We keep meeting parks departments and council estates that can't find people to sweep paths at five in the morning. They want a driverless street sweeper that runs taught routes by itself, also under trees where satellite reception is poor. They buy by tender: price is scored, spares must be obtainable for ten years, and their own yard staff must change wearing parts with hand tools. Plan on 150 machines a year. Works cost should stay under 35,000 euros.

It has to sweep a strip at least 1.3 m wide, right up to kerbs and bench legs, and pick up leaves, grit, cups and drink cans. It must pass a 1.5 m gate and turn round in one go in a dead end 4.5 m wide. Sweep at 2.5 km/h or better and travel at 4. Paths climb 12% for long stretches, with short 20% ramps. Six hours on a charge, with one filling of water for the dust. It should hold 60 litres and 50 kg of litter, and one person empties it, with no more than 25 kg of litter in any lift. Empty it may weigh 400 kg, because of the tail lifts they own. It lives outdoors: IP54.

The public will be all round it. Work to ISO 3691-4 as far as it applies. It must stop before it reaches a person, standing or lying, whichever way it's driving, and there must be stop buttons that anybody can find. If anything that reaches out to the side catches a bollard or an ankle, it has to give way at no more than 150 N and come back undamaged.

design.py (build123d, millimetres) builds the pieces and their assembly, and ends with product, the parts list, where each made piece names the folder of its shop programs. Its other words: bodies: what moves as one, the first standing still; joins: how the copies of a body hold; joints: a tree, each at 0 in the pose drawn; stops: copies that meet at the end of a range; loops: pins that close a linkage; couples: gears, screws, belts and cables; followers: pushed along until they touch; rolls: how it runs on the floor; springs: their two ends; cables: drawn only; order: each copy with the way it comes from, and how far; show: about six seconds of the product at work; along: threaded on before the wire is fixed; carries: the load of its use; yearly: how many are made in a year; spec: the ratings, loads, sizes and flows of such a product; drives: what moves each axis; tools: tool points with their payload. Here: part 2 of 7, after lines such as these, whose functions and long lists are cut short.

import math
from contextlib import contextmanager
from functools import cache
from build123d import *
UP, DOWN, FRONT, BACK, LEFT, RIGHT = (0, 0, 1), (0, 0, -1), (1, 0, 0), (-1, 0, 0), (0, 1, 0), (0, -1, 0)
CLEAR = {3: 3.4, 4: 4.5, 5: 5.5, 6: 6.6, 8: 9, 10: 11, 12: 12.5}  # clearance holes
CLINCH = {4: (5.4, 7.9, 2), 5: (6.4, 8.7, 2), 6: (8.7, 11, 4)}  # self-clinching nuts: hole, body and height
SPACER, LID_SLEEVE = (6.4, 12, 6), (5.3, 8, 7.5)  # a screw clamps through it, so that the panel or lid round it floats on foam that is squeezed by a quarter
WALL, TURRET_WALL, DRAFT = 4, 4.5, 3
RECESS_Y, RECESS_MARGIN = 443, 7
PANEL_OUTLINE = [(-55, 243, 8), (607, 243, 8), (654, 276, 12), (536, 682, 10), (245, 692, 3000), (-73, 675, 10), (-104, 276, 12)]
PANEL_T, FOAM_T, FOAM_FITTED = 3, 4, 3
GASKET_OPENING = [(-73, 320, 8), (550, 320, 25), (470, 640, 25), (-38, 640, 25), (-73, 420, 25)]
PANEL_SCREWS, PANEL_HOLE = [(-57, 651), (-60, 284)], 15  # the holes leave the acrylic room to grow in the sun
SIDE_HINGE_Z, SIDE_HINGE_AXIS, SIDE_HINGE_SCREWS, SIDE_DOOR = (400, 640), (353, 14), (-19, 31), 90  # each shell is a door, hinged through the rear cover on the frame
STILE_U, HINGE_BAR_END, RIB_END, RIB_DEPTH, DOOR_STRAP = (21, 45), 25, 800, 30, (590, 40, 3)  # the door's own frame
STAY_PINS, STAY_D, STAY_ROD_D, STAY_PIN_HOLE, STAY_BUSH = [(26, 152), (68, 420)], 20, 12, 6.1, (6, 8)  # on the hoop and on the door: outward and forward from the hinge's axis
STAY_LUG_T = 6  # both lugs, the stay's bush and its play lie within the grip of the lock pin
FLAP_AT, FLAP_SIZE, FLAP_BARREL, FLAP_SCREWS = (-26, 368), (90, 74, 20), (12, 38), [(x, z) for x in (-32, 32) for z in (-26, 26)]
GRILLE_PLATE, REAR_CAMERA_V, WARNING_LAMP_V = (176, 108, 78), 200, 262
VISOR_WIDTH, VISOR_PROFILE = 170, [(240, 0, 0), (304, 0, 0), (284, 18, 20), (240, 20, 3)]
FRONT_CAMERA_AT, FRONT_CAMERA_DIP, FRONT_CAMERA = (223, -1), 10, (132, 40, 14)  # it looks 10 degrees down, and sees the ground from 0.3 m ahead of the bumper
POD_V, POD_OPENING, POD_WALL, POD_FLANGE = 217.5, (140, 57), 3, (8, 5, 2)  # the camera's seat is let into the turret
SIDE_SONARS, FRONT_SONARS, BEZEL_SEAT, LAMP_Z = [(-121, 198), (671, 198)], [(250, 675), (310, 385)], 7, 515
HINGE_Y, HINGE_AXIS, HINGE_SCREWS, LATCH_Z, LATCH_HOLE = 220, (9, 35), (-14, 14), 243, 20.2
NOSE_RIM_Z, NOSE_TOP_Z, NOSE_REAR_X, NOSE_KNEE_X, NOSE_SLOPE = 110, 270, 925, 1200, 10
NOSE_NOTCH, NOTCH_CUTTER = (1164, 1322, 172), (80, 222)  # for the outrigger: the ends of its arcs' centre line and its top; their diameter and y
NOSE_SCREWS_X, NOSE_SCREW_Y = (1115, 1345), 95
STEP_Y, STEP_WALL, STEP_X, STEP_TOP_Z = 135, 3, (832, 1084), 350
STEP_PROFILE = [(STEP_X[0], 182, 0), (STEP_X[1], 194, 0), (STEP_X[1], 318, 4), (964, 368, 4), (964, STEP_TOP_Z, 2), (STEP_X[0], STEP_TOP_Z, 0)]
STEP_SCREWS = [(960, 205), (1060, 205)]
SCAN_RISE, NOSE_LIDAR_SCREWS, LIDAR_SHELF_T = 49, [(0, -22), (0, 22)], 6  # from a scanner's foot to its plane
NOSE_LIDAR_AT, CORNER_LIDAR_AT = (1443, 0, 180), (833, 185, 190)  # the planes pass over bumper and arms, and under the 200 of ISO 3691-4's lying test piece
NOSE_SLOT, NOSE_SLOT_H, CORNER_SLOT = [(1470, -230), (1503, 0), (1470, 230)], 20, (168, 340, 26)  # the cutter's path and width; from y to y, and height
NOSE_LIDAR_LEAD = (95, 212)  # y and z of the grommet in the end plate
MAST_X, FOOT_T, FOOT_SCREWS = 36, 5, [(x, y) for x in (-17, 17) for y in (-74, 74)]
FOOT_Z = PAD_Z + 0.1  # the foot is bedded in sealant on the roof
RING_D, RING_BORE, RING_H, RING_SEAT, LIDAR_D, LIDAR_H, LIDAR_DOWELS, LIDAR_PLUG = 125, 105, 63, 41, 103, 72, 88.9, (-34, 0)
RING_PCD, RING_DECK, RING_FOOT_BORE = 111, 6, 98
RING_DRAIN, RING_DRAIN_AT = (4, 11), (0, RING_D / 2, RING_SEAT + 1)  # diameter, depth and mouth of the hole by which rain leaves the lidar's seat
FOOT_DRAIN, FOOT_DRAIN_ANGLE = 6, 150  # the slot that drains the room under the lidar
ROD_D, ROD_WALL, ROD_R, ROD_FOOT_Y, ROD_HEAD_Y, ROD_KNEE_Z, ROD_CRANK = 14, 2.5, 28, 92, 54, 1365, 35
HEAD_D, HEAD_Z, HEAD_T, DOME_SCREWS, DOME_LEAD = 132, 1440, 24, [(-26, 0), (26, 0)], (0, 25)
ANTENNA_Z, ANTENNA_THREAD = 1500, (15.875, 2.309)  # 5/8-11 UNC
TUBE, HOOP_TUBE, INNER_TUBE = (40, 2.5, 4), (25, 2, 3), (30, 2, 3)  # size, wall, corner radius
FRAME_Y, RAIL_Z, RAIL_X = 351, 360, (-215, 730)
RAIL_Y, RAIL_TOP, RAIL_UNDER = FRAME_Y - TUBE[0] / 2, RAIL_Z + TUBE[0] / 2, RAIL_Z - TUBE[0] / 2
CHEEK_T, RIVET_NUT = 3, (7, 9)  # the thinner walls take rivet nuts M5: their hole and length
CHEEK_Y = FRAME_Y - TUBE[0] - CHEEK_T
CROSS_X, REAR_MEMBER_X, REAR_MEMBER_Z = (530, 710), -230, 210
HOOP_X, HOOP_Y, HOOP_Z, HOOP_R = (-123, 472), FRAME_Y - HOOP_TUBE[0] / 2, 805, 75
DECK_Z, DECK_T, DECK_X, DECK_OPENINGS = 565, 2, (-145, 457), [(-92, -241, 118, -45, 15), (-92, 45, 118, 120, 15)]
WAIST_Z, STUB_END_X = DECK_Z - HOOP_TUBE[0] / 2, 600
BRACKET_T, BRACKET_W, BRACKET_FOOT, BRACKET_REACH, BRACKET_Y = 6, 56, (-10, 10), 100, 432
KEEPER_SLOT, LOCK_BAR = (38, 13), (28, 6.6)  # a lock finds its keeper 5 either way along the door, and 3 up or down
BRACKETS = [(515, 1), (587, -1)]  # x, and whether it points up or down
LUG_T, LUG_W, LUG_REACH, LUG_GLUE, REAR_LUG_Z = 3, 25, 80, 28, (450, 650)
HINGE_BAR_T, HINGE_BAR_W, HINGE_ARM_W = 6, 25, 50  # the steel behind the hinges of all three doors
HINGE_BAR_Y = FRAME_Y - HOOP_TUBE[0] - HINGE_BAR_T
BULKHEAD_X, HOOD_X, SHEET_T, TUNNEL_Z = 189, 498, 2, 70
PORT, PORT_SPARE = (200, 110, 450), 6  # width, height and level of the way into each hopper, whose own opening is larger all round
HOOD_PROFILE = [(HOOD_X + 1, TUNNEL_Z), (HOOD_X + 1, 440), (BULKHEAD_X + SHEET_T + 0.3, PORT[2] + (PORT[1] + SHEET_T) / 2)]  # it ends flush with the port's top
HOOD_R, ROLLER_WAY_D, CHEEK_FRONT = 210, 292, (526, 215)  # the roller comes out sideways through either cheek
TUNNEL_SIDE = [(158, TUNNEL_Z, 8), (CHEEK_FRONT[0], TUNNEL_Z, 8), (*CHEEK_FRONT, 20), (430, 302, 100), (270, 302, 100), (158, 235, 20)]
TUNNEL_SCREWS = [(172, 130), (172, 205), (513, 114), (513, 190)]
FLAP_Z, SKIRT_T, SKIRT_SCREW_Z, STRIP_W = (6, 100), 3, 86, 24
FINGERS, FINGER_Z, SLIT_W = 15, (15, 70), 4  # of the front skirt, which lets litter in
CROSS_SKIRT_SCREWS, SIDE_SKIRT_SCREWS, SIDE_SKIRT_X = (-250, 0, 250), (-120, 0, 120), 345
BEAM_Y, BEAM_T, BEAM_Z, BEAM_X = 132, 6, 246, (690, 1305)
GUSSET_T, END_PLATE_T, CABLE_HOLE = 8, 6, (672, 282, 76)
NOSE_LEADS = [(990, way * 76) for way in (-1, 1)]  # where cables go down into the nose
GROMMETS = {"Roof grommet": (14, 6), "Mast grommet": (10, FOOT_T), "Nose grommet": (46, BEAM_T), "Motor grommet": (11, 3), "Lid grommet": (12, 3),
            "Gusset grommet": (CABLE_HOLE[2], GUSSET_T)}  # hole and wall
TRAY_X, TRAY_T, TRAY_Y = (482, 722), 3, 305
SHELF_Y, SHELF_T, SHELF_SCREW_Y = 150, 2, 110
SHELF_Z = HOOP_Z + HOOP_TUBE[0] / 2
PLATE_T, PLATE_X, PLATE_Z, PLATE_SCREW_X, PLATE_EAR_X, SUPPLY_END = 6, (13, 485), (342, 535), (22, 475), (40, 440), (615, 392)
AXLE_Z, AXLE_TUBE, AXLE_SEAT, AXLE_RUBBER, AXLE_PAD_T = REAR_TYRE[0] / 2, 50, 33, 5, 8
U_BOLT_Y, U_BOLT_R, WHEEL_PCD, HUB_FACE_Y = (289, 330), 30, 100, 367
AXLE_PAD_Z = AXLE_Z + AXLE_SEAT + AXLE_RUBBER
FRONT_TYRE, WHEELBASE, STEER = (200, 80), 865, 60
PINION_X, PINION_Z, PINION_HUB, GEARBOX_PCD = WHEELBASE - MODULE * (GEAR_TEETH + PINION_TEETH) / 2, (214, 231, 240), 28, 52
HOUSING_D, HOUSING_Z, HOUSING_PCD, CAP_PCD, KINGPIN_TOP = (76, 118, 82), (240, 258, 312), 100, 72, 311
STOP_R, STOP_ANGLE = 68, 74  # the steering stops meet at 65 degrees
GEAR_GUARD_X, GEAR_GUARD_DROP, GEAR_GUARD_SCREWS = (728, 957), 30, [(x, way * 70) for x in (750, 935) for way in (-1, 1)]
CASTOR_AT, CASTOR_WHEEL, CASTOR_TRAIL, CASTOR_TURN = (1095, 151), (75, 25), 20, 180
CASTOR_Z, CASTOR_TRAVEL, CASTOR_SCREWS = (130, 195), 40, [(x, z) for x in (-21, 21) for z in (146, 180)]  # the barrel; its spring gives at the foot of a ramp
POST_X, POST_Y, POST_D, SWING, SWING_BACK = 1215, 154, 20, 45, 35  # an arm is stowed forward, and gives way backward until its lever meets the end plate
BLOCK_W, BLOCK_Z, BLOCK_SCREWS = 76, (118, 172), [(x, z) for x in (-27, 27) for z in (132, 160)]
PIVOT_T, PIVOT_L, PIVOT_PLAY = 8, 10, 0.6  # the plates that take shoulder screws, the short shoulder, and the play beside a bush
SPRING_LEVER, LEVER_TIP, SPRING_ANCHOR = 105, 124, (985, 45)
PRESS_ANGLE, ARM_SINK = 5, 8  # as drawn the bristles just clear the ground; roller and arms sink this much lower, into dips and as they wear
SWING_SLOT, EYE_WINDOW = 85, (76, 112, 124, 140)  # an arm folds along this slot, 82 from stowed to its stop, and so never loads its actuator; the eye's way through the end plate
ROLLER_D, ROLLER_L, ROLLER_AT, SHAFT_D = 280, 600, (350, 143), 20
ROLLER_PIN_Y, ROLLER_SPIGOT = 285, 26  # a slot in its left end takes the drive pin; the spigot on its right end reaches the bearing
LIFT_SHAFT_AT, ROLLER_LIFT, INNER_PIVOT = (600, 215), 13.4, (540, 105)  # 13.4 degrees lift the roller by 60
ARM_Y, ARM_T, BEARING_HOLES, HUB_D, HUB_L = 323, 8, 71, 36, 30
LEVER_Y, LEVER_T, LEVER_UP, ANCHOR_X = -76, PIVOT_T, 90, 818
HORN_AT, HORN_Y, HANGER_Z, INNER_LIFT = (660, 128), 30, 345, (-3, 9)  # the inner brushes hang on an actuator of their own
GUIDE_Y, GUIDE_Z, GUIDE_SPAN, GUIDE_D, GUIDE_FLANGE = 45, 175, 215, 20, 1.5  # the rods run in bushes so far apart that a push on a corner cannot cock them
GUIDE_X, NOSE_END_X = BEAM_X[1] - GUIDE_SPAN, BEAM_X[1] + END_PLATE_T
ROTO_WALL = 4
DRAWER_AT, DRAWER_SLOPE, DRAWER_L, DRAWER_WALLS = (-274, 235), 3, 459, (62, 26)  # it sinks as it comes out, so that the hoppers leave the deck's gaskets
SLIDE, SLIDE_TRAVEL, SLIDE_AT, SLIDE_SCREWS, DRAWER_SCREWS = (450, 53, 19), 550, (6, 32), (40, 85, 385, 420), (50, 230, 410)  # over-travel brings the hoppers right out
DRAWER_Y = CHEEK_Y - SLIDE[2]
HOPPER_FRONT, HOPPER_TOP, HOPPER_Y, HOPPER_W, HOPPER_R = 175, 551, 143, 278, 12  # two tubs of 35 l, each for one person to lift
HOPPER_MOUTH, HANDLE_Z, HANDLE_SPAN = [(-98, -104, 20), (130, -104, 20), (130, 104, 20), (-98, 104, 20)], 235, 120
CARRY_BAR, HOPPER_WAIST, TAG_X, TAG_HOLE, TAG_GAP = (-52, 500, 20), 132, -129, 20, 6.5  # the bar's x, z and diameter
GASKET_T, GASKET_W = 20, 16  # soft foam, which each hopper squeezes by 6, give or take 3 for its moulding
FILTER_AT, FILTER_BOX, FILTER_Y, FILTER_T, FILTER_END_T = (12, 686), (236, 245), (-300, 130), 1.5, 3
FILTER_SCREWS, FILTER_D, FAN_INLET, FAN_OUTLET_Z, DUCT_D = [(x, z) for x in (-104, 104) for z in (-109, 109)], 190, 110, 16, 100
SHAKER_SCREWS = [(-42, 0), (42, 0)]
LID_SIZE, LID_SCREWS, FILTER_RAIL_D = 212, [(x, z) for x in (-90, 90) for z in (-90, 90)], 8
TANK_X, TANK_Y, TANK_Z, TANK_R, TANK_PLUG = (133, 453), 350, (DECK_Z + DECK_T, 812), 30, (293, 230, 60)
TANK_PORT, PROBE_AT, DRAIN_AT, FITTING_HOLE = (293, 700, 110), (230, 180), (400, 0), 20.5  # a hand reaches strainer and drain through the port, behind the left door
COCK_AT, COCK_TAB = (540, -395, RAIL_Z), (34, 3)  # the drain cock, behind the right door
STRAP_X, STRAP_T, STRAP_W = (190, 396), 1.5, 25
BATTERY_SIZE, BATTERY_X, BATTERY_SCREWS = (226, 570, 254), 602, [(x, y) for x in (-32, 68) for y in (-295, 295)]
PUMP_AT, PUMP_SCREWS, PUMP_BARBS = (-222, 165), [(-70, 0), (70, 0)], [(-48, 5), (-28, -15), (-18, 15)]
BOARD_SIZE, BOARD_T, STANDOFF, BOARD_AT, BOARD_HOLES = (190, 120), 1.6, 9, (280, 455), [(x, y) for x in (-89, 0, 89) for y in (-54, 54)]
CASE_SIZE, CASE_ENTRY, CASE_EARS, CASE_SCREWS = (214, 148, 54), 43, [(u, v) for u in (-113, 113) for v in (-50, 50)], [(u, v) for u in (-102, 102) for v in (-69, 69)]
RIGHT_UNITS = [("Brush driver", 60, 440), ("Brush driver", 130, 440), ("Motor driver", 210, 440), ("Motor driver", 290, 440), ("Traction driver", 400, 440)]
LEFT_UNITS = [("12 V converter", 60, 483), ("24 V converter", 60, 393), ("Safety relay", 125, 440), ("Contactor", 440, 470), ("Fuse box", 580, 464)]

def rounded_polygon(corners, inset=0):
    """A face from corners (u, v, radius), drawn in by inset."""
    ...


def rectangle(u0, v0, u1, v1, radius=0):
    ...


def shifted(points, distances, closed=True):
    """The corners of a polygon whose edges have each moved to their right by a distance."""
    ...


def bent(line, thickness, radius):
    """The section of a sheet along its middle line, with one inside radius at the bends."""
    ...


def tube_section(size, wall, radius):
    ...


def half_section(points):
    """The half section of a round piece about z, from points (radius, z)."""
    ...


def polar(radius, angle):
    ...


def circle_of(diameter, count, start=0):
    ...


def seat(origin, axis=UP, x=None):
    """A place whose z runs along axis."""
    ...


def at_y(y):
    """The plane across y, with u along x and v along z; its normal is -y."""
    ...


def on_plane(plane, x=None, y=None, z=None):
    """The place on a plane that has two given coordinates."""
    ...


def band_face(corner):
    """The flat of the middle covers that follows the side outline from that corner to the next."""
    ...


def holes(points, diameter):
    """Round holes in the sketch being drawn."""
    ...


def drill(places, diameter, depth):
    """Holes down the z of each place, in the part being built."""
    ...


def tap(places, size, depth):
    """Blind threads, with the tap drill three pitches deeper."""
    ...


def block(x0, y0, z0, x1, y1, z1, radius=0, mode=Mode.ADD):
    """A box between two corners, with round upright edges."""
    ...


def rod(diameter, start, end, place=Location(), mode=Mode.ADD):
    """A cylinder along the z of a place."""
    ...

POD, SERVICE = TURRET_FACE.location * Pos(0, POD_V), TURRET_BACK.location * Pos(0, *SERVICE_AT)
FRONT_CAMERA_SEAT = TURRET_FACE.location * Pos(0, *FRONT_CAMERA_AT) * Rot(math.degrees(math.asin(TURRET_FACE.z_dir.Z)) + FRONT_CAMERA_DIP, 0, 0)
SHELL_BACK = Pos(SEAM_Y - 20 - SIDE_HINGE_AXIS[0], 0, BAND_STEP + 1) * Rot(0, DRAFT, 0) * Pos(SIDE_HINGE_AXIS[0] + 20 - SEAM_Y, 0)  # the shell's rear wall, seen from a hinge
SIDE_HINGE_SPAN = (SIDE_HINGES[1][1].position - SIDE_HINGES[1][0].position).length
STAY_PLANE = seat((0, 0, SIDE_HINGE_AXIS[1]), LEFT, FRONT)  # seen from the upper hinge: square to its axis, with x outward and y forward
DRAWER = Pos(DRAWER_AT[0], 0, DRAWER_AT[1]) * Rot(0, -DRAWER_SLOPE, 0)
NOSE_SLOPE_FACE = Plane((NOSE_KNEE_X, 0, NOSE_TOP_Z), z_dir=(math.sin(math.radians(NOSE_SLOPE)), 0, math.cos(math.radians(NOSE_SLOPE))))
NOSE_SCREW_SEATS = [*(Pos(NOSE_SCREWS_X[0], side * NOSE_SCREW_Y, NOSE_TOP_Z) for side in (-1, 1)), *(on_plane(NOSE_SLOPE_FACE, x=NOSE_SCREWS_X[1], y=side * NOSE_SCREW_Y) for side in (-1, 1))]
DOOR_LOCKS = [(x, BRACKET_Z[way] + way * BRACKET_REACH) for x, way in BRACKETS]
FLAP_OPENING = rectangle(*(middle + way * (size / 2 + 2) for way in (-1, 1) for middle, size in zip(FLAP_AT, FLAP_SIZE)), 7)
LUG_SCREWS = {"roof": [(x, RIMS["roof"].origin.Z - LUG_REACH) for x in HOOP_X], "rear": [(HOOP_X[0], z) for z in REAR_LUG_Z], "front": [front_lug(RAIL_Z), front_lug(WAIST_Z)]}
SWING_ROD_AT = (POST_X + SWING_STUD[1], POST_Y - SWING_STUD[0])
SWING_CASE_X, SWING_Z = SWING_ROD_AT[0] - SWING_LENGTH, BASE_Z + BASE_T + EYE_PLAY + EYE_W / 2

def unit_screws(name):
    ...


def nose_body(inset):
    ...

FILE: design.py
@cache
def make_camera_pod():
    """Bonded into the turret's face; its floor drains forward."""
    (across, along, flange), camera = POD_FLANGE, Plane(POD.inverse() * FRONT_CAMERA_SEAT)
    half_u, half_v = (size / 2 + 0.5 for size in FRONT_CAMERA[:2])
    outline = rounded_polygon(rectangle(-half_u - POD_WALL, -half_v - POD_WALL, half_u + POD_WALL, half_v))
    with BuildPart() as pod:
        extrude(camera * outline, -30)  # roof over the camera's nut
        split(bisect_by=Plane.XY)
        cup = extrude(camera.offset(-POD_WALL) * outline, 40, mode=Mode.PRIVATE)
        add(split(cup, Plane.XY.offset(flange), Keep.BOTTOM, Mode.PRIVATE))
        block(-half_u - POD_WALL, 0.5 - POD_OPENING[1] / 2, -30, half_u + POD_WALL, POD_OPENING[1] / 2 + along, 30, 4.5, Mode.INTERSECT)
        with BuildSketch():
            RectangleRounded(POD_OPENING[0] + 2 * across, POD_OPENING[1] + 2 * along, 8)
        extrude(amount=flange)
        extrude(camera * rounded_polygon(rectangle(-half_u, -half_v, half_u, 2 * half_v, 10)), 50, mode=Mode.SUBTRACT)
        drill([camera.location], CLEAR[12], POD_WALL)
        rod(30, -POD_WALL, -30, camera.location, Mode.SUBTRACT)
    return pod.part


STEP_OPENING = rectangle(NOSE_REAR_X - 30, -STEP_Y - 1.5, STEP_X[1] + 2, STEP_Y + 1.5, 4.5)


@cache
def make_nose_cover():
    with BuildPart() as cover:
        add(nose_body(0))
        add(nose_body(WALL), mode=Mode.SUBTRACT)
        split(bisect_by=Plane.XY.offset(NOSE_RIM_Z))
        split(bisect_by=Plane.YZ.offset(NOSE_REAR_X))
        extrude(Plane.XY.offset(NOSE_TOP_Z) * rounded_polygon(STEP_OPENING), 20, both=True, mode=Mode.SUBTRACT)
        with BuildSketch(Plane.XY.offset(NOSE_NOTCH[2])):
            with Locations(*[(sum(NOSE_NOTCH[:2]) / 2, side * NOTCH_CUTTER[1]) for side in (-1, 1)]):
                SlotCenterToCenter(NOSE_NOTCH[1] - NOSE_NOTCH[0], NOTCH_CUTTER[0])
        extrude(amount=-80, mode=Mode.SUBTRACT)
        with BuildSketch(Plane.XY.offset(NOSE_LIDAR_AT[2])):
            for start, end in zip(NOSE_SLOT, NOSE_SLOT[1:]):
                SlotCenterPoint((Vector(start) + Vector(end)) / 2, end, NOTCH_CUTTER[0])
        extrude(amount=NOSE_SLOT_H / 2, both=True, mode=Mode.SUBTRACT)
        drill(NOSE_SCREW_SEATS, CLEAR[6], 2 * WALL)
    return cover.part


@cache
def make_step_top():
    """The white hood over the steering head."""
    line = [(STEP_X[1], BEAM_Z + 1), *[(x, z) for x, z, _ in STEP_PROFILE[2:]]]
    with BuildPart() as top:
        extrude(at_y(0) * bent(shifted(line, [-SHEET_T / 2] * len(line), False), SHEET_T, 2), BEAM_Y, both=True)
    return top.part


@cache
def make_step_side():
    with BuildPart() as side:
        with BuildSketch():
            add(rounded_polygon(STEP_PROFILE))
            holes(STEP_SCREWS, CLEAR[5])
        extrude(amount=STEP_WALL)
    return side.part


@cache
def make_side_panel():
    with BuildPart() as panel:
        with BuildSketch():
            add(rounded_polygon(PANEL_OUTLINE))
            holes(PANEL_SCREWS + DOOR_LOCKS, PANEL_HOLE)
            add(rounded_polygon(FLAP_OPENING), mode=Mode.SUBTRACT)
        extrude(amount=PANEL_T)
    return panel.part


@cache
def make_panel_gasket():
    with BuildPart() as gasket:
        with BuildSketch():
            add(rounded_polygon(PANEL_OUTLINE, 2))
            add(rounded_polygon(GASKET_OPENING), mode=Mode.SUBTRACT)
            holes(PANEL_SCREWS + DOOR_LOCKS, SPACER[1] + 0.5)
        extrude(amount=FOAM_T)
    return gasket.part


@cache
def make_inlet_plate():
    """Spreads the pull of plug or hose over the shell"""
    with BuildPart() as plate:
        with BuildSketch():
            RectangleRounded(FLAP_SIZE[0] + 30, FLAP_SIZE[1] + 50, 12)
            holes(FLAP_SCREWS, CLEAR[4])
            holes([(FLAP_BARREL[0], 0)], FLAP_BARREL[1])
        extrude(amount=SHEET_T)
    return plate.part


@cache
def make_hinge_plate():
    """Bonded inside the rear door, it spreads the torque of a hinge"""
    with BuildPart() as plate:
        with BuildSketch():
            RectangleRounded(110, 26, 5)
            holes([(u, 0) for u in HINGE_SCREWS], CLEAR[5])
        extrude(amount=PLATE_T)
    return plate.part


def hinge_strip(inner, outer, screws, thickness):
    """A flat bar behind both hinges of a side door, drawn about their middle."""
    half = SIDE_HINGE_SPAN / 2
    with BuildSketch(mode=Mode.PRIVATE) as outline:
        add(rounded_polygon(rectangle(inner, -half - HINGE_BAR_END, outer, half + HINGE_BAR_END, 3)))
        holes([(screws, way * half + v) for way in (-1, 1) for v in HINGE_SCREWS], 5)
    extrude(outline.sketch, thickness)


@cache
def make_door_stile():
    """With rib and strap it is a side door's frame, which takes hinges and stay, so that the shell is only a skin"""
    with BuildPart() as stile:
        hinge_strip(*STILE_U, SIDE_HINGE_SCREWS[1], PLATE_T)
    return stile.part


RIB_EDGE = RECESS_Y - WALL - DOOR_STRAP[2] - SIDE_HINGE_AXIS[0]


@cache
def make_door_rib():
    """Drawn in the stay's plane"""
    root, inner = [(STAY_PLANE.inverse() * SHELL_BACK * Pos(u, 0, -WALL - PLATE_T)).position for u in STILE_U], RIB_EDGE - RIB_DEPTH
    with BuildPart() as rib:
        with BuildSketch():
            add(rounded_polygon([*((point.X, point.Y, 0) for point in root), (RIB_EDGE, 85, 30), (RIB_EDGE, RIB_END, 0), (RIB_EDGE - 12, RIB_END, 5), (inner, STAY_PINS[1][1] + 80, 100), (inner, 95, 30)]))
            holes(STAY_PINS[1:], 10)
        extrude(amount=PIVOT_T)
    return rib.part


@cache
def make_door_strap():
    """The rib's flange, bonded to the back of the shell's recess"""
    # The millimetre of elastic adhesive, in which the shell grows and shrinks, is left out
    with BuildPart() as strap:
        with BuildSketch():
            RectangleRounded(*DOOR_STRAP[:2], 8)
        extrude(amount=DOOR_STRAP[2])
    return strap.part


@cache
def make_grille_plate():
    """Bonded behind a grille, it leaves one opening, for the speaker or the vent"""
    with BuildPart() as plate:
        with BuildSketch():
            RectangleRounded(*GRILLE_PLATE[:2], 6)
            holes([(0, 0)], GRILLE_PLATE[2])
        extrude(amount=SHEET_T)
    return plate.part


@cache
def make_cover_lug():
    """Bonded into a middle cover, whose draft its tip follows; the tail is screwed to the frame."""
    with BuildPart() as lug:
        corner = -LUG_T / 2 * math.tan(math.radians(DRAFT / 2))
        tip = polar(LUG_GLUE, -DRAFT)
        extrude(at_y(0) * bent([(-LUG_REACH - 11, LUG_T / 2), (corner, LUG_T / 2), (corner + tip[0], LUG_T / 2 + tip[1])], LUG_T, 4), LUG_W / 2, both=True)
        drill([Pos(-LUG_REACH, 0, LUG_T)], CLEAR[5] + 1, LUG_T)
    return lug.part


@cache
def make_visor():
    with BuildPart() as visor:
        extrude(Plane.YZ * rounded_polygon(VISOR_PROFILE), VISOR_WIDTH / 2, both=True)
        extrude(rounded_polygon(rectangle(-VISOR_WIDTH / 2, 200, VISOR_WIDTH / 2, VISOR_PROFILE[1][0] - 2, 25)), 30, mode=Mode.INTERSECT)
        block(-VISOR_WIDTH / 2 + 6, 230, 0, VISOR_WIDTH / 2 - 6, 276, 14, 5, Mode.SUBTRACT)
    return visor.part


@cache
def make_sonar_bezel():
    """A hollow rim round a cup for the sensor, which stands on a boss."""
    with BuildPart() as bezel:
        with BuildSketch():
            RectangleRounded(54, 38, 12)
        extrude(amount=12, taper=10)
        fillet(bezel.edges().group_by(Axis.Z)[-1], 2)
        with BuildSketch():
            RectangleRounded(50, 34, 10)
        extrude(amount=10, taper=10, mode=Mode.SUBTRACT)
        with BuildSketch(Plane.XY.offset(10)):
            SlotOverall(42.6, 24.6)
        extrude(amount=-5, taper=1)
        with BuildSketch(Plane.XY.offset(5)):
            Circle(8.5)
        extrude(amount=-5, taper=1)
        with BuildSketch(Plane.XY.offset(12)):
            SlotOverall(38.6, 20.6)
        extrude(amount=BEZEL_SEAT - 12, taper=1, mode=Mode.SUBTRACT)
        with BuildSketch():
            Circle(CLEAR[12] / 2)
        extrude(amount=BEZEL_SEAT, taper=-1, mode=Mode.SUBTRACT)
    return bezel.part


# ---------------------------------------------------------------- mast

RING_SCREWS = circle_of(RING_PCD, 3)


@cache
def make_mast_foot():
    with BuildPart() as foot:
        with BuildSketch():
            Circle(RING_D / 2)
            RectangleRounded(54, 2 * ROD_FOOT_Y + 32, 16)
            holes(FOOT_SCREWS, CLEAR[6])
            holes([(0, -ROD_FOOT_Y), (0, ROD_FOOT_Y)], ROD_D + 0.2)
            holes([LIDAR_PLUG], GROMMETS["Mast grommet"][0])
            with PolarLocations(RING_D / 2, 1, FOOT_DRAIN_ANGLE):
                SlotCenterToCenter(RING_D - RING_FOOT_BORE, FOOT_DRAIN, mode=Mode.SUBTRACT)
        extrude(amount=FOOT_T)
        with Locations(*[seat((x, y, 0), DOWN) for x, y in RING_SCREWS]):
            CounterSinkHole(CLEAR[5] / 2, 5.7, FOOT_T + 1, 90)
    return foot.part


MAST_ROD_PATH = [(ROD_FOOT_Y, FOOT_Z), (ROD_FOOT_Y, ROD_KNEE_Z), (ROD_HEAD_Y, ROD_KNEE_Z + (ROD_FOOT_Y - ROD_HEAD_Y) / math.tan(math.radians(ROD_CRANK))), (ROD_HEAD_Y, HEAD_Z + HEAD_T)]


@cache
def make_mast_rod():
    with BuildPart() as tube:
        with BuildLine():
            FilletPolyline([(0, y, z) for y, z in MAST_ROD_PATH], radius=ROD_R)
        with BuildSketch(Plane((0, *MAST_ROD_PATH[0]))):
            Circle(ROD_D / 2)
            Circle(ROD_D / 2 - ROD_WALL, mode=Mode.SUBTRACT)
        sweep()
    return tube.part


@cache
def make_lidar_ring():
    with BuildPart() as ring:
        outer, bore, foot = RING_D / 2, RING_BORE / 2, RING_FOOT_BORE / 2
        revolve(half_section([(foot, 0), (outer, 0), (outer, RING_H - 1), (outer - 1, RING_H), (bore + 1, RING_H), (bore, RING_H - 1), (bore, RING_SEAT), (0, RING_SEAT), (0, RING_SEAT - RING_DECK), (foot, RING_SEAT - RING_DECK)]))
        drill([Pos(0, 0, RING_SEAT)], 7, RING_DECK + 1)
        drill([Pos(*LIDAR_PLUG, RING_SEAT)], 16, RING_DECK + 1)
        drill([Pos(0, way * LIDAR_DOWELS / 2, RING_SEAT) for way in (-1, 1)], 3.98, RING_DECK + 1)  # tight on their dowels
        drill([seat(RING_DRAIN_AT, LEFT)], *RING_DRAIN)
        tap([seat((x, y, 0), DOWN) for x, y in RING_SCREWS], 5, 13)
    return ring.part


@cache
def make_mast_head():
    with BuildPart() as head:
        Cylinder(HEAD_D / 2, HEAD_T, align=(Align.CENTER, Align.CENTER, Align.MIN))
        chamfer(head.edges().filter_by(GeomType.CIRCLE), 1.5)
        drill([Pos(0, way * ROD_HEAD_Y, HEAD_T) for way in (-1, 1)], ROD_D + 0.2, HEAD_T)
        drill([Pos(0, 0, HEAD_T)], 10, HEAD_T)
        drill([Pos(*DOME_LEAD, HEAD_T)], 12, HEAD_T)
        drill([Pos(x, y, HEAD_T) for x, y in DOME_SCREWS], CLEAR[4], HEAD_T)
        drill([seat((0, way * HEAD_D / 2, HEAD_T / 2), (0, way, 0)) for way in (-1, 1)], 5, HEAD_D / 2 - ROD_HEAD_Y)
    return head.part


POST_H = ANTENNA_Z - HEAD_Z - HEAD_T


@cache
def make_antenna_post():
    with BuildPart() as post:
        top = ANTENNA_THREAD[0] / 2
        revolve(half_section([(0, -16), (4, -16), (5, -15), (5, -3), (3.9, -3), (3.9, 0), (11, 0), (11, POST_H), (6.3, POST_H), (6.3, POST_H + 4), (top, POST_H + 4), (top, POST_H + 14.5), (top - 1.5, POST_H + 16), (0, POST_H + 16)]))
        drill([seat((0, 0, POST_H / 2), LEFT)], 6, 12)  # for a tommy bar
    return post.part


# ---------------------------------------------------------------- frame: one MIG weldment

def sawn_tube(section, start, end):
    extrude(Plane.YZ.offset(start) * tube_section(*section), end - start, dir=FRONT)


def outer_face(xs, section):
    return [seat((x, section[0] / 2, 0), LEFT) for x in xs]


def bracket_holes(x, y=0):
    """Through top and bottom, so that one tube serves both sides."""
    drill([Pos(x + u, y) for u in BRACKET_FOOT], RIVET_NUT[0], TUBE[0])


@cache
def make_rail():
    with BuildPart() as rail:
        sawn_tube(TUBE, *RAIL_X)
        drill(outer_face([*PLATE_SCREW_X, LUG_SCREWS["front"][0][0]], TUBE), RIVET_NUT[0], 6)
        bracket_holes(BRACKETS[1][0], HOOP_Y - RAIL_Y)
    return rail.part


CROSS_Y = FRAME_Y - TUBE[0]


@cache
def make_cross_member():
    with BuildPart() as member:
        sawn_tube(TUBE, -CROSS_Y, CROSS_Y)
        drill([seat((0, 0, -TUBE[0] / 2), DOWN)], 7, 6)  # vent
    return member.part


@cache
def make_rear_member():
    with BuildPart() as member:
        sawn_tube(TUBE, -CHEEK_Y, CHEEK_Y)
        drill([seat((0, 0, -TUBE[0] / 2), DOWN)], 7, 6)  # vent
    return member.part


WAIST_X = (HOOP_X[0] + HOOP_TUBE[0] / 2, HOOP_X[1] - HOOP_TUBE[0] / 2)
STUB_X = (HOOP_X[1] + HOOP_TUBE[0] / 2, STUB_END_X)


@cache
def make_waist_tube():
    with BuildPart() as tube:
        sawn_tube(HOOP_TUBE, *WAIST_X)
        drill(outer_face([*PLATE_EAR_X, *STRAP_X], HOOP_TUBE), RIVET_NUT[0], 6)
    return tube.part


@cache
def make_waist_stub():
    with BuildPart() as tube:
        sawn_tube(HOOP_TUBE, *STUB_X)
        drill(outer_face([LUG_SCREWS["front"][1][0]], HOOP_TUBE), RIVET_NUT[0], 6)
        bracket_holes(BRACKETS[0][0])
    return tube.part


HOOP_PATH = [(0, -HOOP_Y, RAIL_TOP), (0, -HOOP_Y, HOOP_Z), (0, HOOP_Y, HOOP_Z), (0, HOOP_Y, RAIL_TOP)]


@cache
def make_hoop():
    with BuildPart() as hoop:
        with BuildLine():
            FilletPolyline(*HOOP_PATH, radius=HOOP_R)
        with BuildSketch(Plane(HOOP_PATH[0])):
            add(tube_section(*HOOP_TUBE))
        sweep()
        drill([seat((0, side * FRAME_Y, z), (0, side, 0)) for side in (-1, 1) for z in (*REAR_LUG_Z, LUG_SCREWS["roof"][0][1])], RIVET_NUT[0], 6)
        drill([Pos(0, side * SHELF_SCREW_Y, SHELF_Z) for side in (-1, 1)], RIVET_NUT[0], 6)
    return hoop.part


def lifted(point, angle):
    """Where a point of the roller frame goes when this is raised by an angle."""
    return (Vector(point) - Vector(LIFT_SHAFT_AT)).rotate(Axis.Z, -angle) + Vector(LIFT_SHAFT_AT)


@cache
def make_cheek():
    """Side wall of the roller tunnel and hanger of the rear axle."""
    front = CROSS_X[0] - TUBE[0] / 2 - 2
    with BuildPart() as cheek:
        with BuildSketch():
            add(rounded_polygon([(-255, 146, 18), (-205, 146, 18), (-160, AXLE_PAD_Z + AXLE_PAD_T, 30), (130, AXLE_PAD_Z + AXLE_PAD_T, 40), (179, TUNNEL_Z, 8), (CHEEK_FRONT[0], TUNNEL_Z, 8), (*CHEEK_FRONT, 10), (front, 235, 10),
                                 (front, 448, HOOD_R + 8), (179, 520, 5), (179, RAIL_TOP - 6, 10), (RAIL_X[0], RAIL_TOP - 6, 8), (-255, 280, 8)]))
            with Locations((ROLLER_AT[0], 0)):
                SlotCenterToCenter(2 * ROLLER_AT[1], ROLLER_WAY_D, 90, mode=Mode.SUBTRACT)
            holes(TUNNEL_SCREWS, RIVET_NUT[0])
            holes([Vector(DRAWER_AT) + Vector(u, SLIDE_AT[1]).rotate(Axis.Z, DRAWER_SLOPE) for u in SLIDE_SCREWS], CLEAR[5])
            holes([(REAR_MEMBER_X, 173)], TOW_HOLE[1])  # lashing eye
        extrude(amount=CHEEK_T)
    return cheek.part


@cache
def make_tunnel_side():
    """Shuts the cheek's opening, carries the side skirt, and has a slot for the roller's whole travel."""
    down, up = lifted(ROLLER_AT, -PRESS_ANGLE), lifted(ROLLER_AT, ROLLER_LIFT)
    with BuildPart() as side:
        with BuildSketch():
            add(rounded_polygon(TUNNEL_SIDE))
            SlotCenterPoint((down + up) / 2, up, ROLLER_SPIGOT + 10, mode=Mode.SUBTRACT)
            holes(TUNNEL_SCREWS, CLEAR[5] + 0.5)
            holes([(SIDE_SKIRT_X + x, SKIRT_SCREW_Z) for x in SIDE_SKIRT_SCREWS], CLINCH[5][0])
        extrude(amount=CHEEK_T)
    return side.part


PORT_OUTLINE, HOPPER_PORT = (rectangle(-PORT[0] / 2 - more, PORT[2] - PORT[1] / 2 - more, PORT[0] / 2 + more, PORT[2] + PORT[1] / 2 + more, 20) for more in (0, PORT_SPARE))


@cache
def make_bulkhead():
    """Rear wall of the tunnel, with a port into each hopper."""
    with BuildPart() as wall:
        with BuildSketch():
            add(rounded_polygon(rectangle(-CHEEK_Y, TUNNEL_Z, CHEEK_Y, DECK_Z)))
            for side in (-1, 1):
                add(Pos(side * HOPPER_Y, 0) * rounded_polygon(PORT_OUTLINE), mode=Mode.SUBTRACT)
            holes([(y, SKIRT_SCREW_Z) for y in CROSS_SKIRT_SCREWS], RIVET_NUT[0])
        extrude(amount=SHEET_T)
    return wall.part

@cache
def make_hood():
    """Leads what the roller throws up over it and back into the hopper."""
    with BuildPart() as hood:
        extrude(at_y(0) * bent(HOOD_PROFILE, SHEET_T, HOOD_R), CHEEK_Y, both=True)
        drill([seat((HOOD_X, y, SKIRT_SCREW_Z), FRONT) for y in CROSS_SKIRT_SCREWS], RIVET_NUT[0], 6)
        drill([seat((HOOD_X, PUMP_AT[0] + u, PUMP_AT[1] + v), FRONT) for u, v in PUMP_SCREWS], 5, 6)
    return hood.part


@cache
def make_splitter():
    """A wedge between the ports, which sends the litter to either side."""
    half, foot = HOPPER_Y - PORT[0] / 2 - SHEET_T, SHEET_T / 2 * math.sqrt(0.5)
    with BuildPart() as splitter:
        extrude(bent([(foot, -half), (foot + half, 0), (foot, half)], SHEET_T, 2), PORT[1] - 12, dir=UP)
    return splitter.part


U_BOLT_HOLES = [(x, y - CHEEK_Y - CHEEK_T / 2) for x in (-U_BOLT_R, U_BOLT_R) for y in U_BOLT_Y]


def axle_pad(thickness):
    with BuildSketch(mode=Mode.PRIVATE) as outline:
        RectangleRounded(100, 72, 8)
        holes(U_BOLT_HOLES, CLEAR[10])
    extrude(outline.sketch, thickness)


@cache
def make_axle_pad():
    with BuildPart() as pad:
        axle_pad(AXLE_PAD_T)
    return pad.part


@cache
def make_axle_rubber():
    with BuildPart() as pad:
        axle_pad(AXLE_RUBBER)
    return pad.part


LIFT_BEARING_HOLES = [(LIFT_SHAFT_AT[0] + way * BEARING_HOLES / 2, LIFT_SHAFT_AT[1]) for way in (-1, 1)]


@cache
def make_gusset():
    """Ties the nose beam to both cross members, and carries the pivots of the brush lift."""
    rear, front = CROSS_X[0] - TUBE[0] / 2 + 4, CROSS_X[1] + TUBE[0] / 2 - 4
    with BuildPart() as gusset:
        with BuildSketch():
            add(rounded_polygon([(rear, 80, 15), (570, 80, 15), (640, 176, 30), (800, 176, 8), (800, BEAM_Z - 10, 8), (front, RAIL_UNDER, 0), (rear, RAIL_UNDER, 0)]))
            holes([LIFT_SHAFT_AT], SHAFT_D + 4)
            holes(LIFT_BEARING_HOLES, 8)
            holes([INNER_PIVOT], 10)
            holes([CABLE_HOLE[:2]], CABLE_HOLE[2])
            holes([(LIFT_SHAFT_AT[0], LIFT_SHAFT_AT[1] + LEVER_UP)], 22)  # for the lever's screw
        extrude(amount=GUSSET_T)
    return gusset.part


HOUSING_BOLTS = [(WHEELBASE + x, y) for x, y in circle_of(HOUSING_PCD, 4, 45)]
GEARBOX_SCREWS = [(PINION_X + x, y) for x, y in circle_of(GEARBOX_PCD, 4, 45)]
STOP_SCREWS = [(WHEELBASE + x, y) for x, y in (polar(STOP_R, way * STOP_ANGLE) for way in (-1, 1))]
BEAM_SKIRT_Z = BLOCK_Z[0] + 2


@cache
def make_nose_beam():
    y, z = BEAM_Y - BEAM_T / 2, BEAM_Z - BEAM_T / 2
    with BuildPart() as beam:
        extrude(Plane.YZ.offset(BEAM_X[0]) * bent([(-y, BEAM_SKIRT_Z), (-y, z), (y, z), (y, BEAM_SKIRT_Z)], BEAM_T, BEAM_T), BEAM_X[1] - BEAM_X[0], dir=FRONT)
        extrude(at_y(0) * rounded_polygon([(BEAM_X[0] - 9, 0, 0), (985, 0, 0), (985, BEAM_SKIRT_Z, 0), (925, 168, 40), (BEAM_X[0] - 9, 168, 0)]), BEAM_Y + 1, both=True, mode=Mode.SUBTRACT)
        with BuildSketch(Plane.XY.offset(BEAM_Z)):
            for points, diameter in (([(WHEELBASE, 0)], HOUSING_D[0] + 0.4), (HOUSING_BOLTS, CLEAR[8]), ([(PINION_X, 0)], 40.3), (GEARBOX_SCREWS, CLEAR[5]), (STOP_SCREWS, 8.4),
                                     ([(NOSE_SCREWS_X[0], way * NOSE_SCREW_Y) for way in (-1, 1)], 6),
                                     (GEAR_GUARD_SCREWS, 6), (NOSE_LEADS, GROMMETS["Nose grommet"][0])):
                with Locations(*points):
                    Circle(diameter / 2)
        extrude(amount=-BEAM_T, mode=Mode.SUBTRACT)
        extrude(at_y(0) * rounded_polygon(rectangle(CASTOR_AT[0] - 42, 0, CASTOR_AT[0] + 42, CASTOR_Z[0] + 1, 8)), BEAM_Y + 1, both=True, mode=Mode.SUBTRACT)
        drill([seat((middle + x, 0, z), LEFT) for middle, points in ((POST_X, BLOCK_SCREWS), (CASTOR_AT[0], CASTOR_SCREWS)) for x, z in points], 6, BEAM_Y + 1)
        drill([seat((x, 0, z), LEFT) for x, z in STEP_SCREWS], 5, BEAM_Y + 1)
    return beam.part


@cache
def make_gear_guard():
    """Closes the beam under the steering gears; the fork turns in its opening."""
    (rear, front), z = GEAR_GUARD_X, -SHEET_T / 2
    with BuildPart() as guard:
        extrude(at_y(0) * bent([(rear, GEAR_GUARD_DROP - 4), (rear, z), (front, z), (front, GEAR_GUARD_DROP - 4)], SHEET_T, 2), BEAM_Y - BEAM_T - 4, both=True)
        for points, diameter in (([(WHEELBASE, 0)], 142), ([(PINION_X, 0)], 14), (GEAR_GUARD_SCREWS, CLEAR[6])):
            drill([Pos(x, y) for x, y in points], diameter, SHEET_T)
    return guard.part


@cache
def make_beam_tie():
    """Braces the beam's flanges and anchors both swing actuators and their springs."""
    x, y, half = SPRING_ANCHOR[0] - SWING_CASE_X, SPRING_ANCHOR[1], BEAM_Y - BEAM_T
    with BuildPart() as tie:
        with BuildSketch():
            left = [(15, half, 0), (-15, half, 0), (-15, y + 40, 20), (x - 14, y + 10, 12)]
            add(rounded_polygon([*left, *((u, -v, radius) for u, v, radius in reversed(left))]))
            holes([point for way in (-1, 1) for point in ((0, way * SWING_ROD_AT[1]), (x, way * y))], 10)
        extrude(amount=PIVOT_T)
    return tie.part


GUIDE_HOLES, TOW_HOLE = [(-GUIDE_Y, 0), (GUIDE_Y, 0)], (96, 24)  # the towing eye's level and diameter


@cache
def make_end_plate():
    """Closes the beam, guides the bumper, stops both arms and has the towing eye; its lip holds the nose cover."""
    x, lip = BEAM_X[1] + END_PLATE_T / 2, NOSE_SLOPE_FACE.offset(-WALL - END_PLATE_T / 2)
    with BuildPart() as plate:
        extrude(at_y(0) * bent([(x, TOW_HOLE[0] - TOW_HOLE[1]), *((u, on_plane(lip, x=u, y=0).position.Z) for u in (x, NOSE_SCREWS_X[1] + 16))], END_PLATE_T, 6), BEAM_Y, both=True)
        drill([seat((x, y, GUIDE_Z), FRONT) for y, _ in GUIDE_HOLES], GUIDE_D + 3, END_PLATE_T)
        drill([seat((x, 0, GUIDE_Z), FRONT)], 6, END_PLATE_T)
        drill([seat((x, 0, TOW_HOLE[0]), FRONT)], TOW_HOLE[1], END_PLATE_T)
        drill([seat((x, *NOSE_LIDAR_LEAD), FRONT)], GROMMETS["Roof grommet"][0], END_PLATE_T)
        drill(NOSE_SCREW_SEATS[2:], 6, 12)
        with BuildSketch(Plane.YZ.offset(x)):
            add(rounded_polygon(rectangle(*EYE_WINDOW, 4)))
            mirror(about=Plane.YZ)
        extrude(amount=END_PLATE_T, both=True, mode=Mode.SUBTRACT)
    return plate.part


@cache
def make_lidar_shelf():
    """Reaches from the end plate through the bumper carrier's arch."""
    with BuildPart() as shelf:
        with BuildSketch():
            root = NOSE_END_X - NOSE_LIDAR_AT[0]
            add(rounded_polygon([(root, -30, 0), (26, -30, 8), (26, 30, 8), (root, 30, 0)]))
            holes(NOSE_LIDAR_SCREWS, CLEAR[4])
        extrude(amount=LIDAR_SHELF_T)
    return shelf.part


@cache
def make_lidar_arm():
    """Stands out from a gusset, for a corner's scanner."""
    root = BEAM_Y + GUSSET_T - CORNER_LIDAR_AT[1]
    with BuildPart() as arm:
        with BuildSketch():
            add(rounded_polygon([(-82, root, 0), (-42, root, 0), (-30, -30, 5), (24, -30, 8), (24, 30, 8), (-30, 30, 15)]))
            holes(NOSE_LIDAR_SCREWS, CLEAR[4])
        extrude(amount=LIDAR_SHELF_T)
    return arm.part


@cache
def make_hinge_bar():
    with BuildPart() as bar:
        inner = HINGE_BAR_Y - SIDE_HINGE_AXIS[0]
        hinge_strip(inner, inner + HINGE_BAR_W, SIDE_HINGE_SCREWS[0], HINGE_BAR_T)
    return bar.part


@cache
def make_hinge_web():
    """Ties a hinge bar to the rear hoop, by an arm at each hinge."""
    back = lambda z, depth=0: on_plane(band_face(7).offset(-WALL - HINGE_BAR_T - depth), y=0, z=z).position.X
    low, high, front = SIDE_HINGE_Z[0] - 15, SIDE_HINGE_Z[1] + 15, HOOP_X[0] + 8
    inner_low, inner_high = low + HINGE_ARM_W, high - HINGE_ARM_W
    with BuildPart() as web:
        with BuildSketch():
            add(rounded_polygon([(back(low), low, 0), (front, low, 3), (front, inner_low, 3), (back(inner_low, 18), inner_low, 15),
                                 (back(inner_high, 18), inner_high, 15), (front, inner_high, 3), (front, high, 3), (back(high), high, 0)]))
        extrude(amount=HINGE_BAR_T)
    return web.part


@cache
def make_lintel():
    """Joins the hinge bars above the hatch, and takes the rear door's hinges."""
    with BuildPart() as lintel:
        with BuildSketch():
            Rectangle(2 * HINGE_BAR_Y, HINGE_BAR_W)
            holes([(side * HINGE_Y + u, 0) for side in (-1, 1) for u in HINGE_SCREWS], 5)
        extrude(amount=HINGE_BAR_T)
    return lintel.part


@cache
def make_stay_lug():
    """Two of them on the rear hoop are the fork for a door's stay."""
    root = FRAME_Y - SIDE_HINGE_AXIS[0] - STAY_PINS[0][0]
    with BuildPart() as lug:
        with BuildSketch():
            add(rounded_polygon([(root, -9, 0), (12, -13, 10), (12, 13, 10), (root, 9, 0)]))
            holes([(0, 0)], STAY_PIN_HOLE)
        extrude(amount=STAY_LUG_T)
    return lug.part


@cache
def make_cock_tab():
    half, root = COCK_TAB[0] / 2, -FRAME_Y - COCK_AT[1]
    with BuildPart() as tab:
        with BuildSketch():
            add(rounded_polygon([(-half, -half, 12), (half, -half, 12), (half, root, 0), (-half, root, 0)]))
            holes([(0, 0)], FITTING_HOLE)
        extrude(amount=COCK_TAB[1])
    return tab.part


@cache
def make_anchor():
    height = LIFT_SHAFT_AT[1] + LEVER_UP - BEAM_Z
    with BuildPart() as anchor:
        with BuildSketch():
            add(rounded_polygon([(-24, -height, 0), (14, -height, 0), (14, 15, 12), (-14, 15, 12)]))
            holes([(0, 0)], 10)
        extrude(amount=LEVER_T)
    return anchor.part


@cache
def make_hanger():
    """On the front cross member, for the inner brushes' actuator."""
    root, top = CROSS_X[1] - TUBE[0] / 2 - HORN_AT[0], RAIL_TOP - TUBE[2] - HANGER_Z
    with BuildPart() as hanger:
        with BuildSketch():
            add(rounded_polygon([(-14, -15, 12), (12, -15, 12), (root, RAIL_UNDER + TUBE[2] - HANGER_Z, 0), (root, top, 0), (-14, 14, 12)]))
            holes([(0, 0)], 10)
        extrude(amount=LEVER_T)
    return hanger.part


@cache
def make_battery_tray():
    rear, front, z = TRAY_X[0] + TRAY_T / 2, TRAY_X[1] - TRAY_T / 2, TRAY_T / 2
    with BuildPart() as tray:
        extrude(at_y(0) * bent([(rear, 35), (rear, z), (front, z), (front, 35)], TRAY_T, 3), TRAY_Y + 2, both=True)
        drill([Pos(BATTERY_X + x, y, TRAY_T) for x, y in BATTERY_SCREWS], CLINCH[6][0], TRAY_T)
    return tray.part


@cache
def make_deck():
    """Roof of the hopper bay; it carries the filter box and the tank."""
    front = DECK_X[1] - DECK_T / 2
    with BuildPart() as deck:
        extrude(at_y(0) * bent([(DECK_X[0], DECK_T / 2), (front, DECK_T / 2), (front, 30)], DECK_T, 2), FRAME_Y - 8, both=True)
        extrude([rounded_polygon(rectangle(*opening)) for opening in DECK_OPENINGS], DECK_T, dir=UP, mode=Mode.SUBTRACT)
        drill([Pos(*DRAIN_AT)], 44, DECK_T)
        for side in (-1, 1):
            drill([Pos(TAG_X, side * HOPPER_Y)], CLEAR[12], DECK_T)
            block(DECK_X[0] - 9, side * HOOP_Y - 18, 0, WAIST_X[0] + 5, side * HOOP_Y + 18, DECK_T, 3, Mode.SUBTRACT)
    return deck.part


@cache
def make_side_bracket():
    """The keeper of a side door's lock."""
    y = BRACKET_Y - BRACKET_T / 2
    with BuildPart() as bracket:
        extrude(Plane.YZ * bent([(HOOP_Y - 9, BRACKET_T / 2), (y, BRACKET_T / 2), (y, BRACKET_REACH + 20)], BRACKET_T, BRACKET_T), BRACKET_W / 2, both=True)
        with BuildSketch(at_y(y)):
            with Locations((0, BRACKET_REACH)):
                RectangleRounded(*KEEPER_SLOT, 3)
        extrude(amount=BRACKET_T, both=True, mode=Mode.SUBTRACT)
        drill([Pos(u, HOOP_Y) for u in BRACKET_FOOT], CLEAR[5], BRACKET_T + 1)
    return bracket.part


FILTER_FLOOR = DECK_Z + DECK_T - FILTER_AT[1]
FILTER_END = rectangle(-FILTER_BOX[0] / 2, FILTER_FLOOR, FILTER_BOX[0] / 2, FILTER_FLOOR + FILTER_BOX[1], 3)


@cache
def make_filter_box():
    """One half: a wall and the roof as far as the middle."""
    x, top = (FILTER_BOX[0] - FILTER_T) / 2, FILTER_FLOOR + FILTER_BOX[1] - FILTER_T / 2
    with BuildPart() as box:
        extrude(at_y(0) * bent([(-x, FILTER_FLOOR), (-x, top), (0, top)], FILTER_T, 2), (FILTER_Y[1] - FILTER_Y[0]) / 2, both=True)
    return box.part


def filter_plate(corners, opening, screws, screw_hole, thickness):
    with BuildSketch(mode=Mode.PRIVATE) as outline:
        add(rounded_polygon(corners))
        holes(screws, screw_hole)
        if opening:
            holes([(0, 0)], opening)
    extrude(outline.sketch, thickness)


@cache
def make_filter_frame():
    with BuildPart() as frame:
        filter_plate(FILTER_END, FILTER_D + 2, LID_SCREWS, 5, FILTER_END_T)
    return frame.part


@cache
def make_fan_wall():
    with BuildPart() as wall:
        filter_plate(FILTER_END, FAN_INLET, FILTER_SCREWS, 5, FILTER_END_T)
    return wall.part


@cache
def make_filter_rail():
    """Two of them lead the cartridge's spigot into the fan wall."""
    with BuildPart() as rail:
        rod(FILTER_RAIL_D, *FILTER_Y)
    return rail.part


# ---------------------------------------------------------------- dust path, water and trays

LID_OUTLINE = rectangle(-LID_SIZE / 2, -LID_SIZE / 2, LID_SIZE / 2, LID_SIZE / 2, 10)


@cache
def make_filter_lid():
    with BuildPart() as lid:
        filter_plate(LID_OUTLINE, 0, LID_SCREWS, GROMMETS["Lid grommet"][0], FILTER_END_T)
        drill([Pos(x, z) for x, z in SHAKER_SCREWS], CLEAR[5], FILTER_END_T)
    return lid.part


@cache
def make_filter_gasket():
    with BuildPart() as gasket:
        filter_plate(LID_OUTLINE, FILTER_D + 2, LID_SCREWS, GROMMETS["Lid grommet"][0] + 3, FOAM_T)
    return gasket.part


DUCT_X = (FILTER_AT[0] - 126, -238)


@cache
def make_exhaust_duct():
    with BuildPart() as duct:
        with BuildSketch():
            Circle(DUCT_D / 2)
            Circle(DUCT_D / 2 - 2, mode=Mode.SUBTRACT)
        extrude(amount=DUCT_X[0] - DUCT_X[1])
    return duct.part


def gasket_round(opening):
    with BuildSketch(mode=Mode.PRIVATE) as ring:
        add(rounded_polygon(opening, -GASKET_W))
        add(rounded_polygon(opening), mode=Mode.SUBTRACT)
    extrude(ring.sketch, GASKET_T)


@cache
def make_deck_gasket():
    with BuildPart() as gasket:
        gasket_round(HOPPER_MOUTH)
    return gasket.part


@cache
def make_port_gasket():
    with BuildPart() as gasket:
        gasket_round(HOPPER_PORT)
    return gasket.part


def groove(radius, start, end):
    """A stiffening groove, moulded into the vessel being built."""
    rod(2 * radius, 0, (Vector(end) - Vector(start)).length, seat(start, Vector(end) - Vector(start)), Mode.SUBTRACT)


@cache
def hopper_body(inset):
    """About its own middle plane; floor and rear wall lie in the drawer."""
    floor, back = Plane(DRAWER * Pos(SHEET_T, 0, SHEET_T)), Plane(HANDLE_SEAT)
    corners = [floor.origin, on_plane(floor, x=HOPPER_FRONT, y=0).position, Vector(HOPPER_FRONT, 0, HOPPER_TOP), on_plane(back, y=0, z=HOPPER_TOP).position]
    # A channel stiffens each side, and sinks the bar's screw
    side = [(2 * DRAWER_AT[0], HOPPER_W / 2, 0), *((CARRY_BAR[0] + u, y, 20) for u, y in ((-39, HOPPER_W / 2), (-25, HOPPER_WAIST), (25, HOPPER_WAIST), (39, HOPPER_W / 2))), (2 * HOPPER_FRONT, HOPPER_W / 2, 0)]
    with BuildPart(mode=Mode.PRIVATE) as body:
        extrude(at_y(0) * rounded_polygon([(corner.X, corner.Z, 0) for corner in corners], inset), HOPPER_W, both=True)
        extrude(rounded_polygon(side + [(x, -y, radius) for x, y, radius in side[::-1]], inset), DECK_Z, dir=UP, mode=Mode.INTERSECT)
        flanks = [face for face in body.faces() if abs(face.normal_at().Y) > 0.1]
        fillet([edge for edge in body.edges() if sum(edge in face.edges() for face in flanks) < 2], HOPPER_R - inset)
    return body.part


HANDLE_SEAT = DRAWER * seat((SHEET_T, 0, HANDLE_Z), BACK)
HANDLE_SEATS = [HANDLE_SEAT * Pos(way * HANDLE_SPAN / 2, 0) for way in (-1, 1)]
BAR_SEATS, TAG_SEAT = [seat((CARRY_BAR[0], side * HOPPER_WAIST, CARRY_BAR[1]), (0, side, 0)) for side in (-1, 1)], Pos(TAG_X, 0, HOPPER_TOP)
BAR_HALF = HOPPER_WAIST - ROTO_WALL
TUB = DRAWER * Pos(SHEET_T, 0, SHEET_T)  # a hopper's own frame, on its floor and rear wall; mouth and port are cut square to these
IN_TUB = TUB.inverse()
MOUTH_AT, PORT_AT = (IN_TUB * Pos(0, 0, HOPPER_TOP)).position, (IN_TUB * Pos(HOPPER_FRONT, 0, PORT[2])).position - Vector(UP) * PORT[2]


@cache
def make_hopper():
    with BuildPart() as hopper:
        add(IN_TUB * hopper_body(0))
        add(IN_TUB * hopper_body(ROTO_WALL), mode=Mode.SUBTRACT)
        extrude(Pos(MOUTH_AT) * rounded_polygon(HOPPER_MOUTH), 3 * ROTO_WALL, both=True, mode=Mode.SUBTRACT)
        extrude(Pos(PORT_AT) * (Plane.YZ * rounded_polygon(HOPPER_PORT)), 3 * ROTO_WALL, both=True, mode=Mode.SUBTRACT)
        drill([IN_TUB * place for place in HANDLE_SEATS + BAR_SEATS], CLEAR[6], 2 * ROTO_WALL)
        drill([IN_TUB * TAG_SEAT], TAG_HOLE, 2 * ROTO_WALL)
    return hopper.part


@cache
def make_carry_bar():
    """Across a hopper's mouth, over its centre of mass."""
    with BuildPart() as bar:
        rod(CARRY_BAR[2], -BAR_HALF, BAR_HALF)
        tap([seat((0, 0, way * BAR_HALF), (0, 0, way)) for way in (-1, 1)], 6, 14)
    return bar.part


@cache
def make_drawer():
    (side, end), middle, y = DRAWER_WALLS, SHEET_T / 2, DRAWER_Y - SHEET_T / 2
    with BuildPart() as drawer:
        extrude(Plane.YZ.offset(8) * bent([(-y, side), (-y, middle), (y, middle), (y, side)], SHEET_T, 2), DRAWER_L - 16, dir=FRONT)
        extrude(at_y(0) * bent([(middle, end), (middle, middle), (DRAWER_L - middle, middle), (DRAWER_L - middle, end)], SHEET_T, 2), DRAWER_Y - 16, both=True)
        drill([seat((u, 0, SLIDE_AT[1]), LEFT) for u in DRAWER_SCREWS], CLEAR[5], DRAWER_Y + 1)
    return drawer.part


@cache
def tank_body(inset):
    (x0, x1), (z0, z1) = TANK_X, TANK_Z
    with BuildPart(mode=Mode.PRIVATE) as body:
        block(x0 + inset, inset - TANK_Y, z0 + inset, x1 - inset, TANK_Y - inset, z1 - inset)
        fillet(body.edges(), TANK_R - inset)
        for y in (-190, 0, 190):
            for x in (x0 - 33, x1 + 33):
                groove(40 + inset, (x, y, z0 - 9), (x, y, z1 + 9))
    return body.part


TANK_PORT_SEAT, PROBE_SEAT = seat((TANK_PORT[0], TANK_Y, TANK_PORT[1]), LEFT), Pos(*PROBE_AT, TANK_Z[1])
TANK_HOLES = [(Pos(*TANK_PLUG[:2], TANK_Z[1]), TANK_PLUG[2]), (PROBE_SEAT, FITTING_HOLE), (TANK_PORT_SEAT, TANK_PORT[2]), (seat((*DRAIN_AT, TANK_Z[0]), DOWN), FITTING_HOLE)]


@cache
def make_tank():
    with BuildPart() as tank:
        add(tank_body(0))
        add(tank_body(ROTO_WALL), mode=Mode.SUBTRACT)
        for place, diameter in TANK_HOLES:
            drill([place], diameter, 2 * ROTO_WALL)
    return tank.part


@cache
def make_tank_strap():
    y, top = FRAME_Y + STRAP_T / 2, TANK_Z[1] + STRAP_T / 2
    with BuildPart() as strap:
        extrude(Plane.YZ * bent([(-y, WAIST_Z - 12), (-y, top), (y, top), (y, WAIST_Z - 12)], STRAP_T, TANK_R + 1), STRAP_W / 2, both=True)
        with BuildSketch(Plane.XZ):
            with Locations((0, WAIST_Z)):
                SlotCenterToCenter(8, CLEAR[5], 90)  # to draw it down on the tank
        extrude(amount=FRAME_Y + 9, both=True, mode=Mode.SUBTRACT)
    return strap.part


def skirt_sheet(length, low, high, screws, thickness, slot=0):
    """Drawn about its row of screws."""
    with BuildSketch(mode=Mode.PRIVATE) as outline:
        add(rounded_polygon(rectangle(-length / 2, low, length / 2, high, 3)))
        with Locations(*[(x, 0) for x in screws]):
            SlotOverall(CLEAR[5] + slot, CLEAR[5], 90, mode=Mode.SUBTRACT) if slot else Circle(CLEAR[5] / 2, mode=Mode.SUBTRACT)
    extrude(outline.sketch, thickness)


CROSS_SKIRT_L = 2 * CHEEK_Y - 6


@cache
def make_rear_skirt():
    with BuildPart() as skirt:
        skirt_sheet(CROSS_SKIRT_L, FLAP_Z[0] - SKIRT_SCREW_Z, FLAP_Z[1] - SKIRT_SCREW_Z, CROSS_SKIRT_SCREWS, SKIRT_T, 8)
    return skirt.part


@cache
def make_front_skirt():
    """Flat litter passes under it, and bulky litter pushes its fingers aside."""
    low, root = (z - SKIRT_SCREW_Z for z in FINGER_Z)
    with BuildPart() as skirt:
        skirt_sheet(CROSS_SKIRT_L, low, FLAP_Z[1] - SKIRT_SCREW_Z, CROSS_SKIRT_SCREWS, SKIRT_T, 8)
        with BuildSketch():
            with Locations((0, low)):
                with GridLocations(CROSS_SKIRT_L / FINGERS, 0, FINGERS - 1, 1):
                    RectangleRounded(SLIT_W, 2 * (root - low), 1.5)
        extrude(amount=SKIRT_T, mode=Mode.SUBTRACT)
    return skirt.part


@cache
def make_side_skirt():
    with BuildPart() as skirt:
        skirt_sheet(HOOD_X - BULKHEAD_X, FLAP_Z[0] - SKIRT_SCREW_Z, FLAP_Z[1] - SKIRT_SCREW_Z, SIDE_SKIRT_SCREWS, SKIRT_T, 8)
    return skirt.part


@cache
def make_cross_strip():
    with BuildPart() as strip:
        skirt_sheet(2 * CHEEK_Y - 16, -STRIP_W / 2, STRIP_W / 2, CROSS_SKIRT_SCREWS, SHEET_T)
    return strip.part


@cache
def make_side_strip():
    with BuildPart() as strip:
        skirt_sheet(HOOD_X - BULKHEAD_X - 10, -STRIP_W / 2, STRIP_W / 2, SIDE_SKIRT_SCREWS, SHEET_T)
    return strip.part


PLATE_SCREWS = [(x, z) for xs, z in ((PLATE_SCREW_X, RAIL_Z), (PLATE_EAR_X, WAIST_Z)) for x in xs]


def equipment_plate(units, front):
    (x0, x1), (z0, z1), (a, b), ear = PLATE_X, PLATE_Z, PLATE_EAR_X, DECK_Z - 2
    with BuildSketch(mode=Mode.PRIVATE) as outline:
        add(rounded_polygon([(x0, z0, 6), (x1, z0, 6), *front, (b + 16, z1, 4), (b + 16, ear, 6), (b - 16, ear, 6), (b - 16, z1, 4), (a + 16, z1, 4), (a + 16, ear, 6), (x0, ear, 6)]))
        holes(PLATE_SCREWS, CLEAR[5])
        holes([(x + u, z + v) for name, x, z in units for u, v in unit_screws(name)], 4)
    extrude(outline.sketch, PLATE_T)


@cache
def make_driver_plate():
    with BuildPart() as plate:
        equipment_plate(RIGHT_UNITS, [(PLATE_X[1], PLATE_Z[1], 6)])
    return plate.part


@cache
def make_supply_plate():
    with BuildPart() as plate:
        equipment_plate(LEFT_UNITS, [(PLATE_X[1], SUPPLY_END[1], 6), (*SUPPLY_END, 6), (SUPPLY_END[0], PLATE_Z[1], 6)])
        drill([Pos(BOARD_AT[0] + u, BOARD_AT[1] + v) for u, v in CASE_EARS], 4, PLATE_T)
    return plate.part
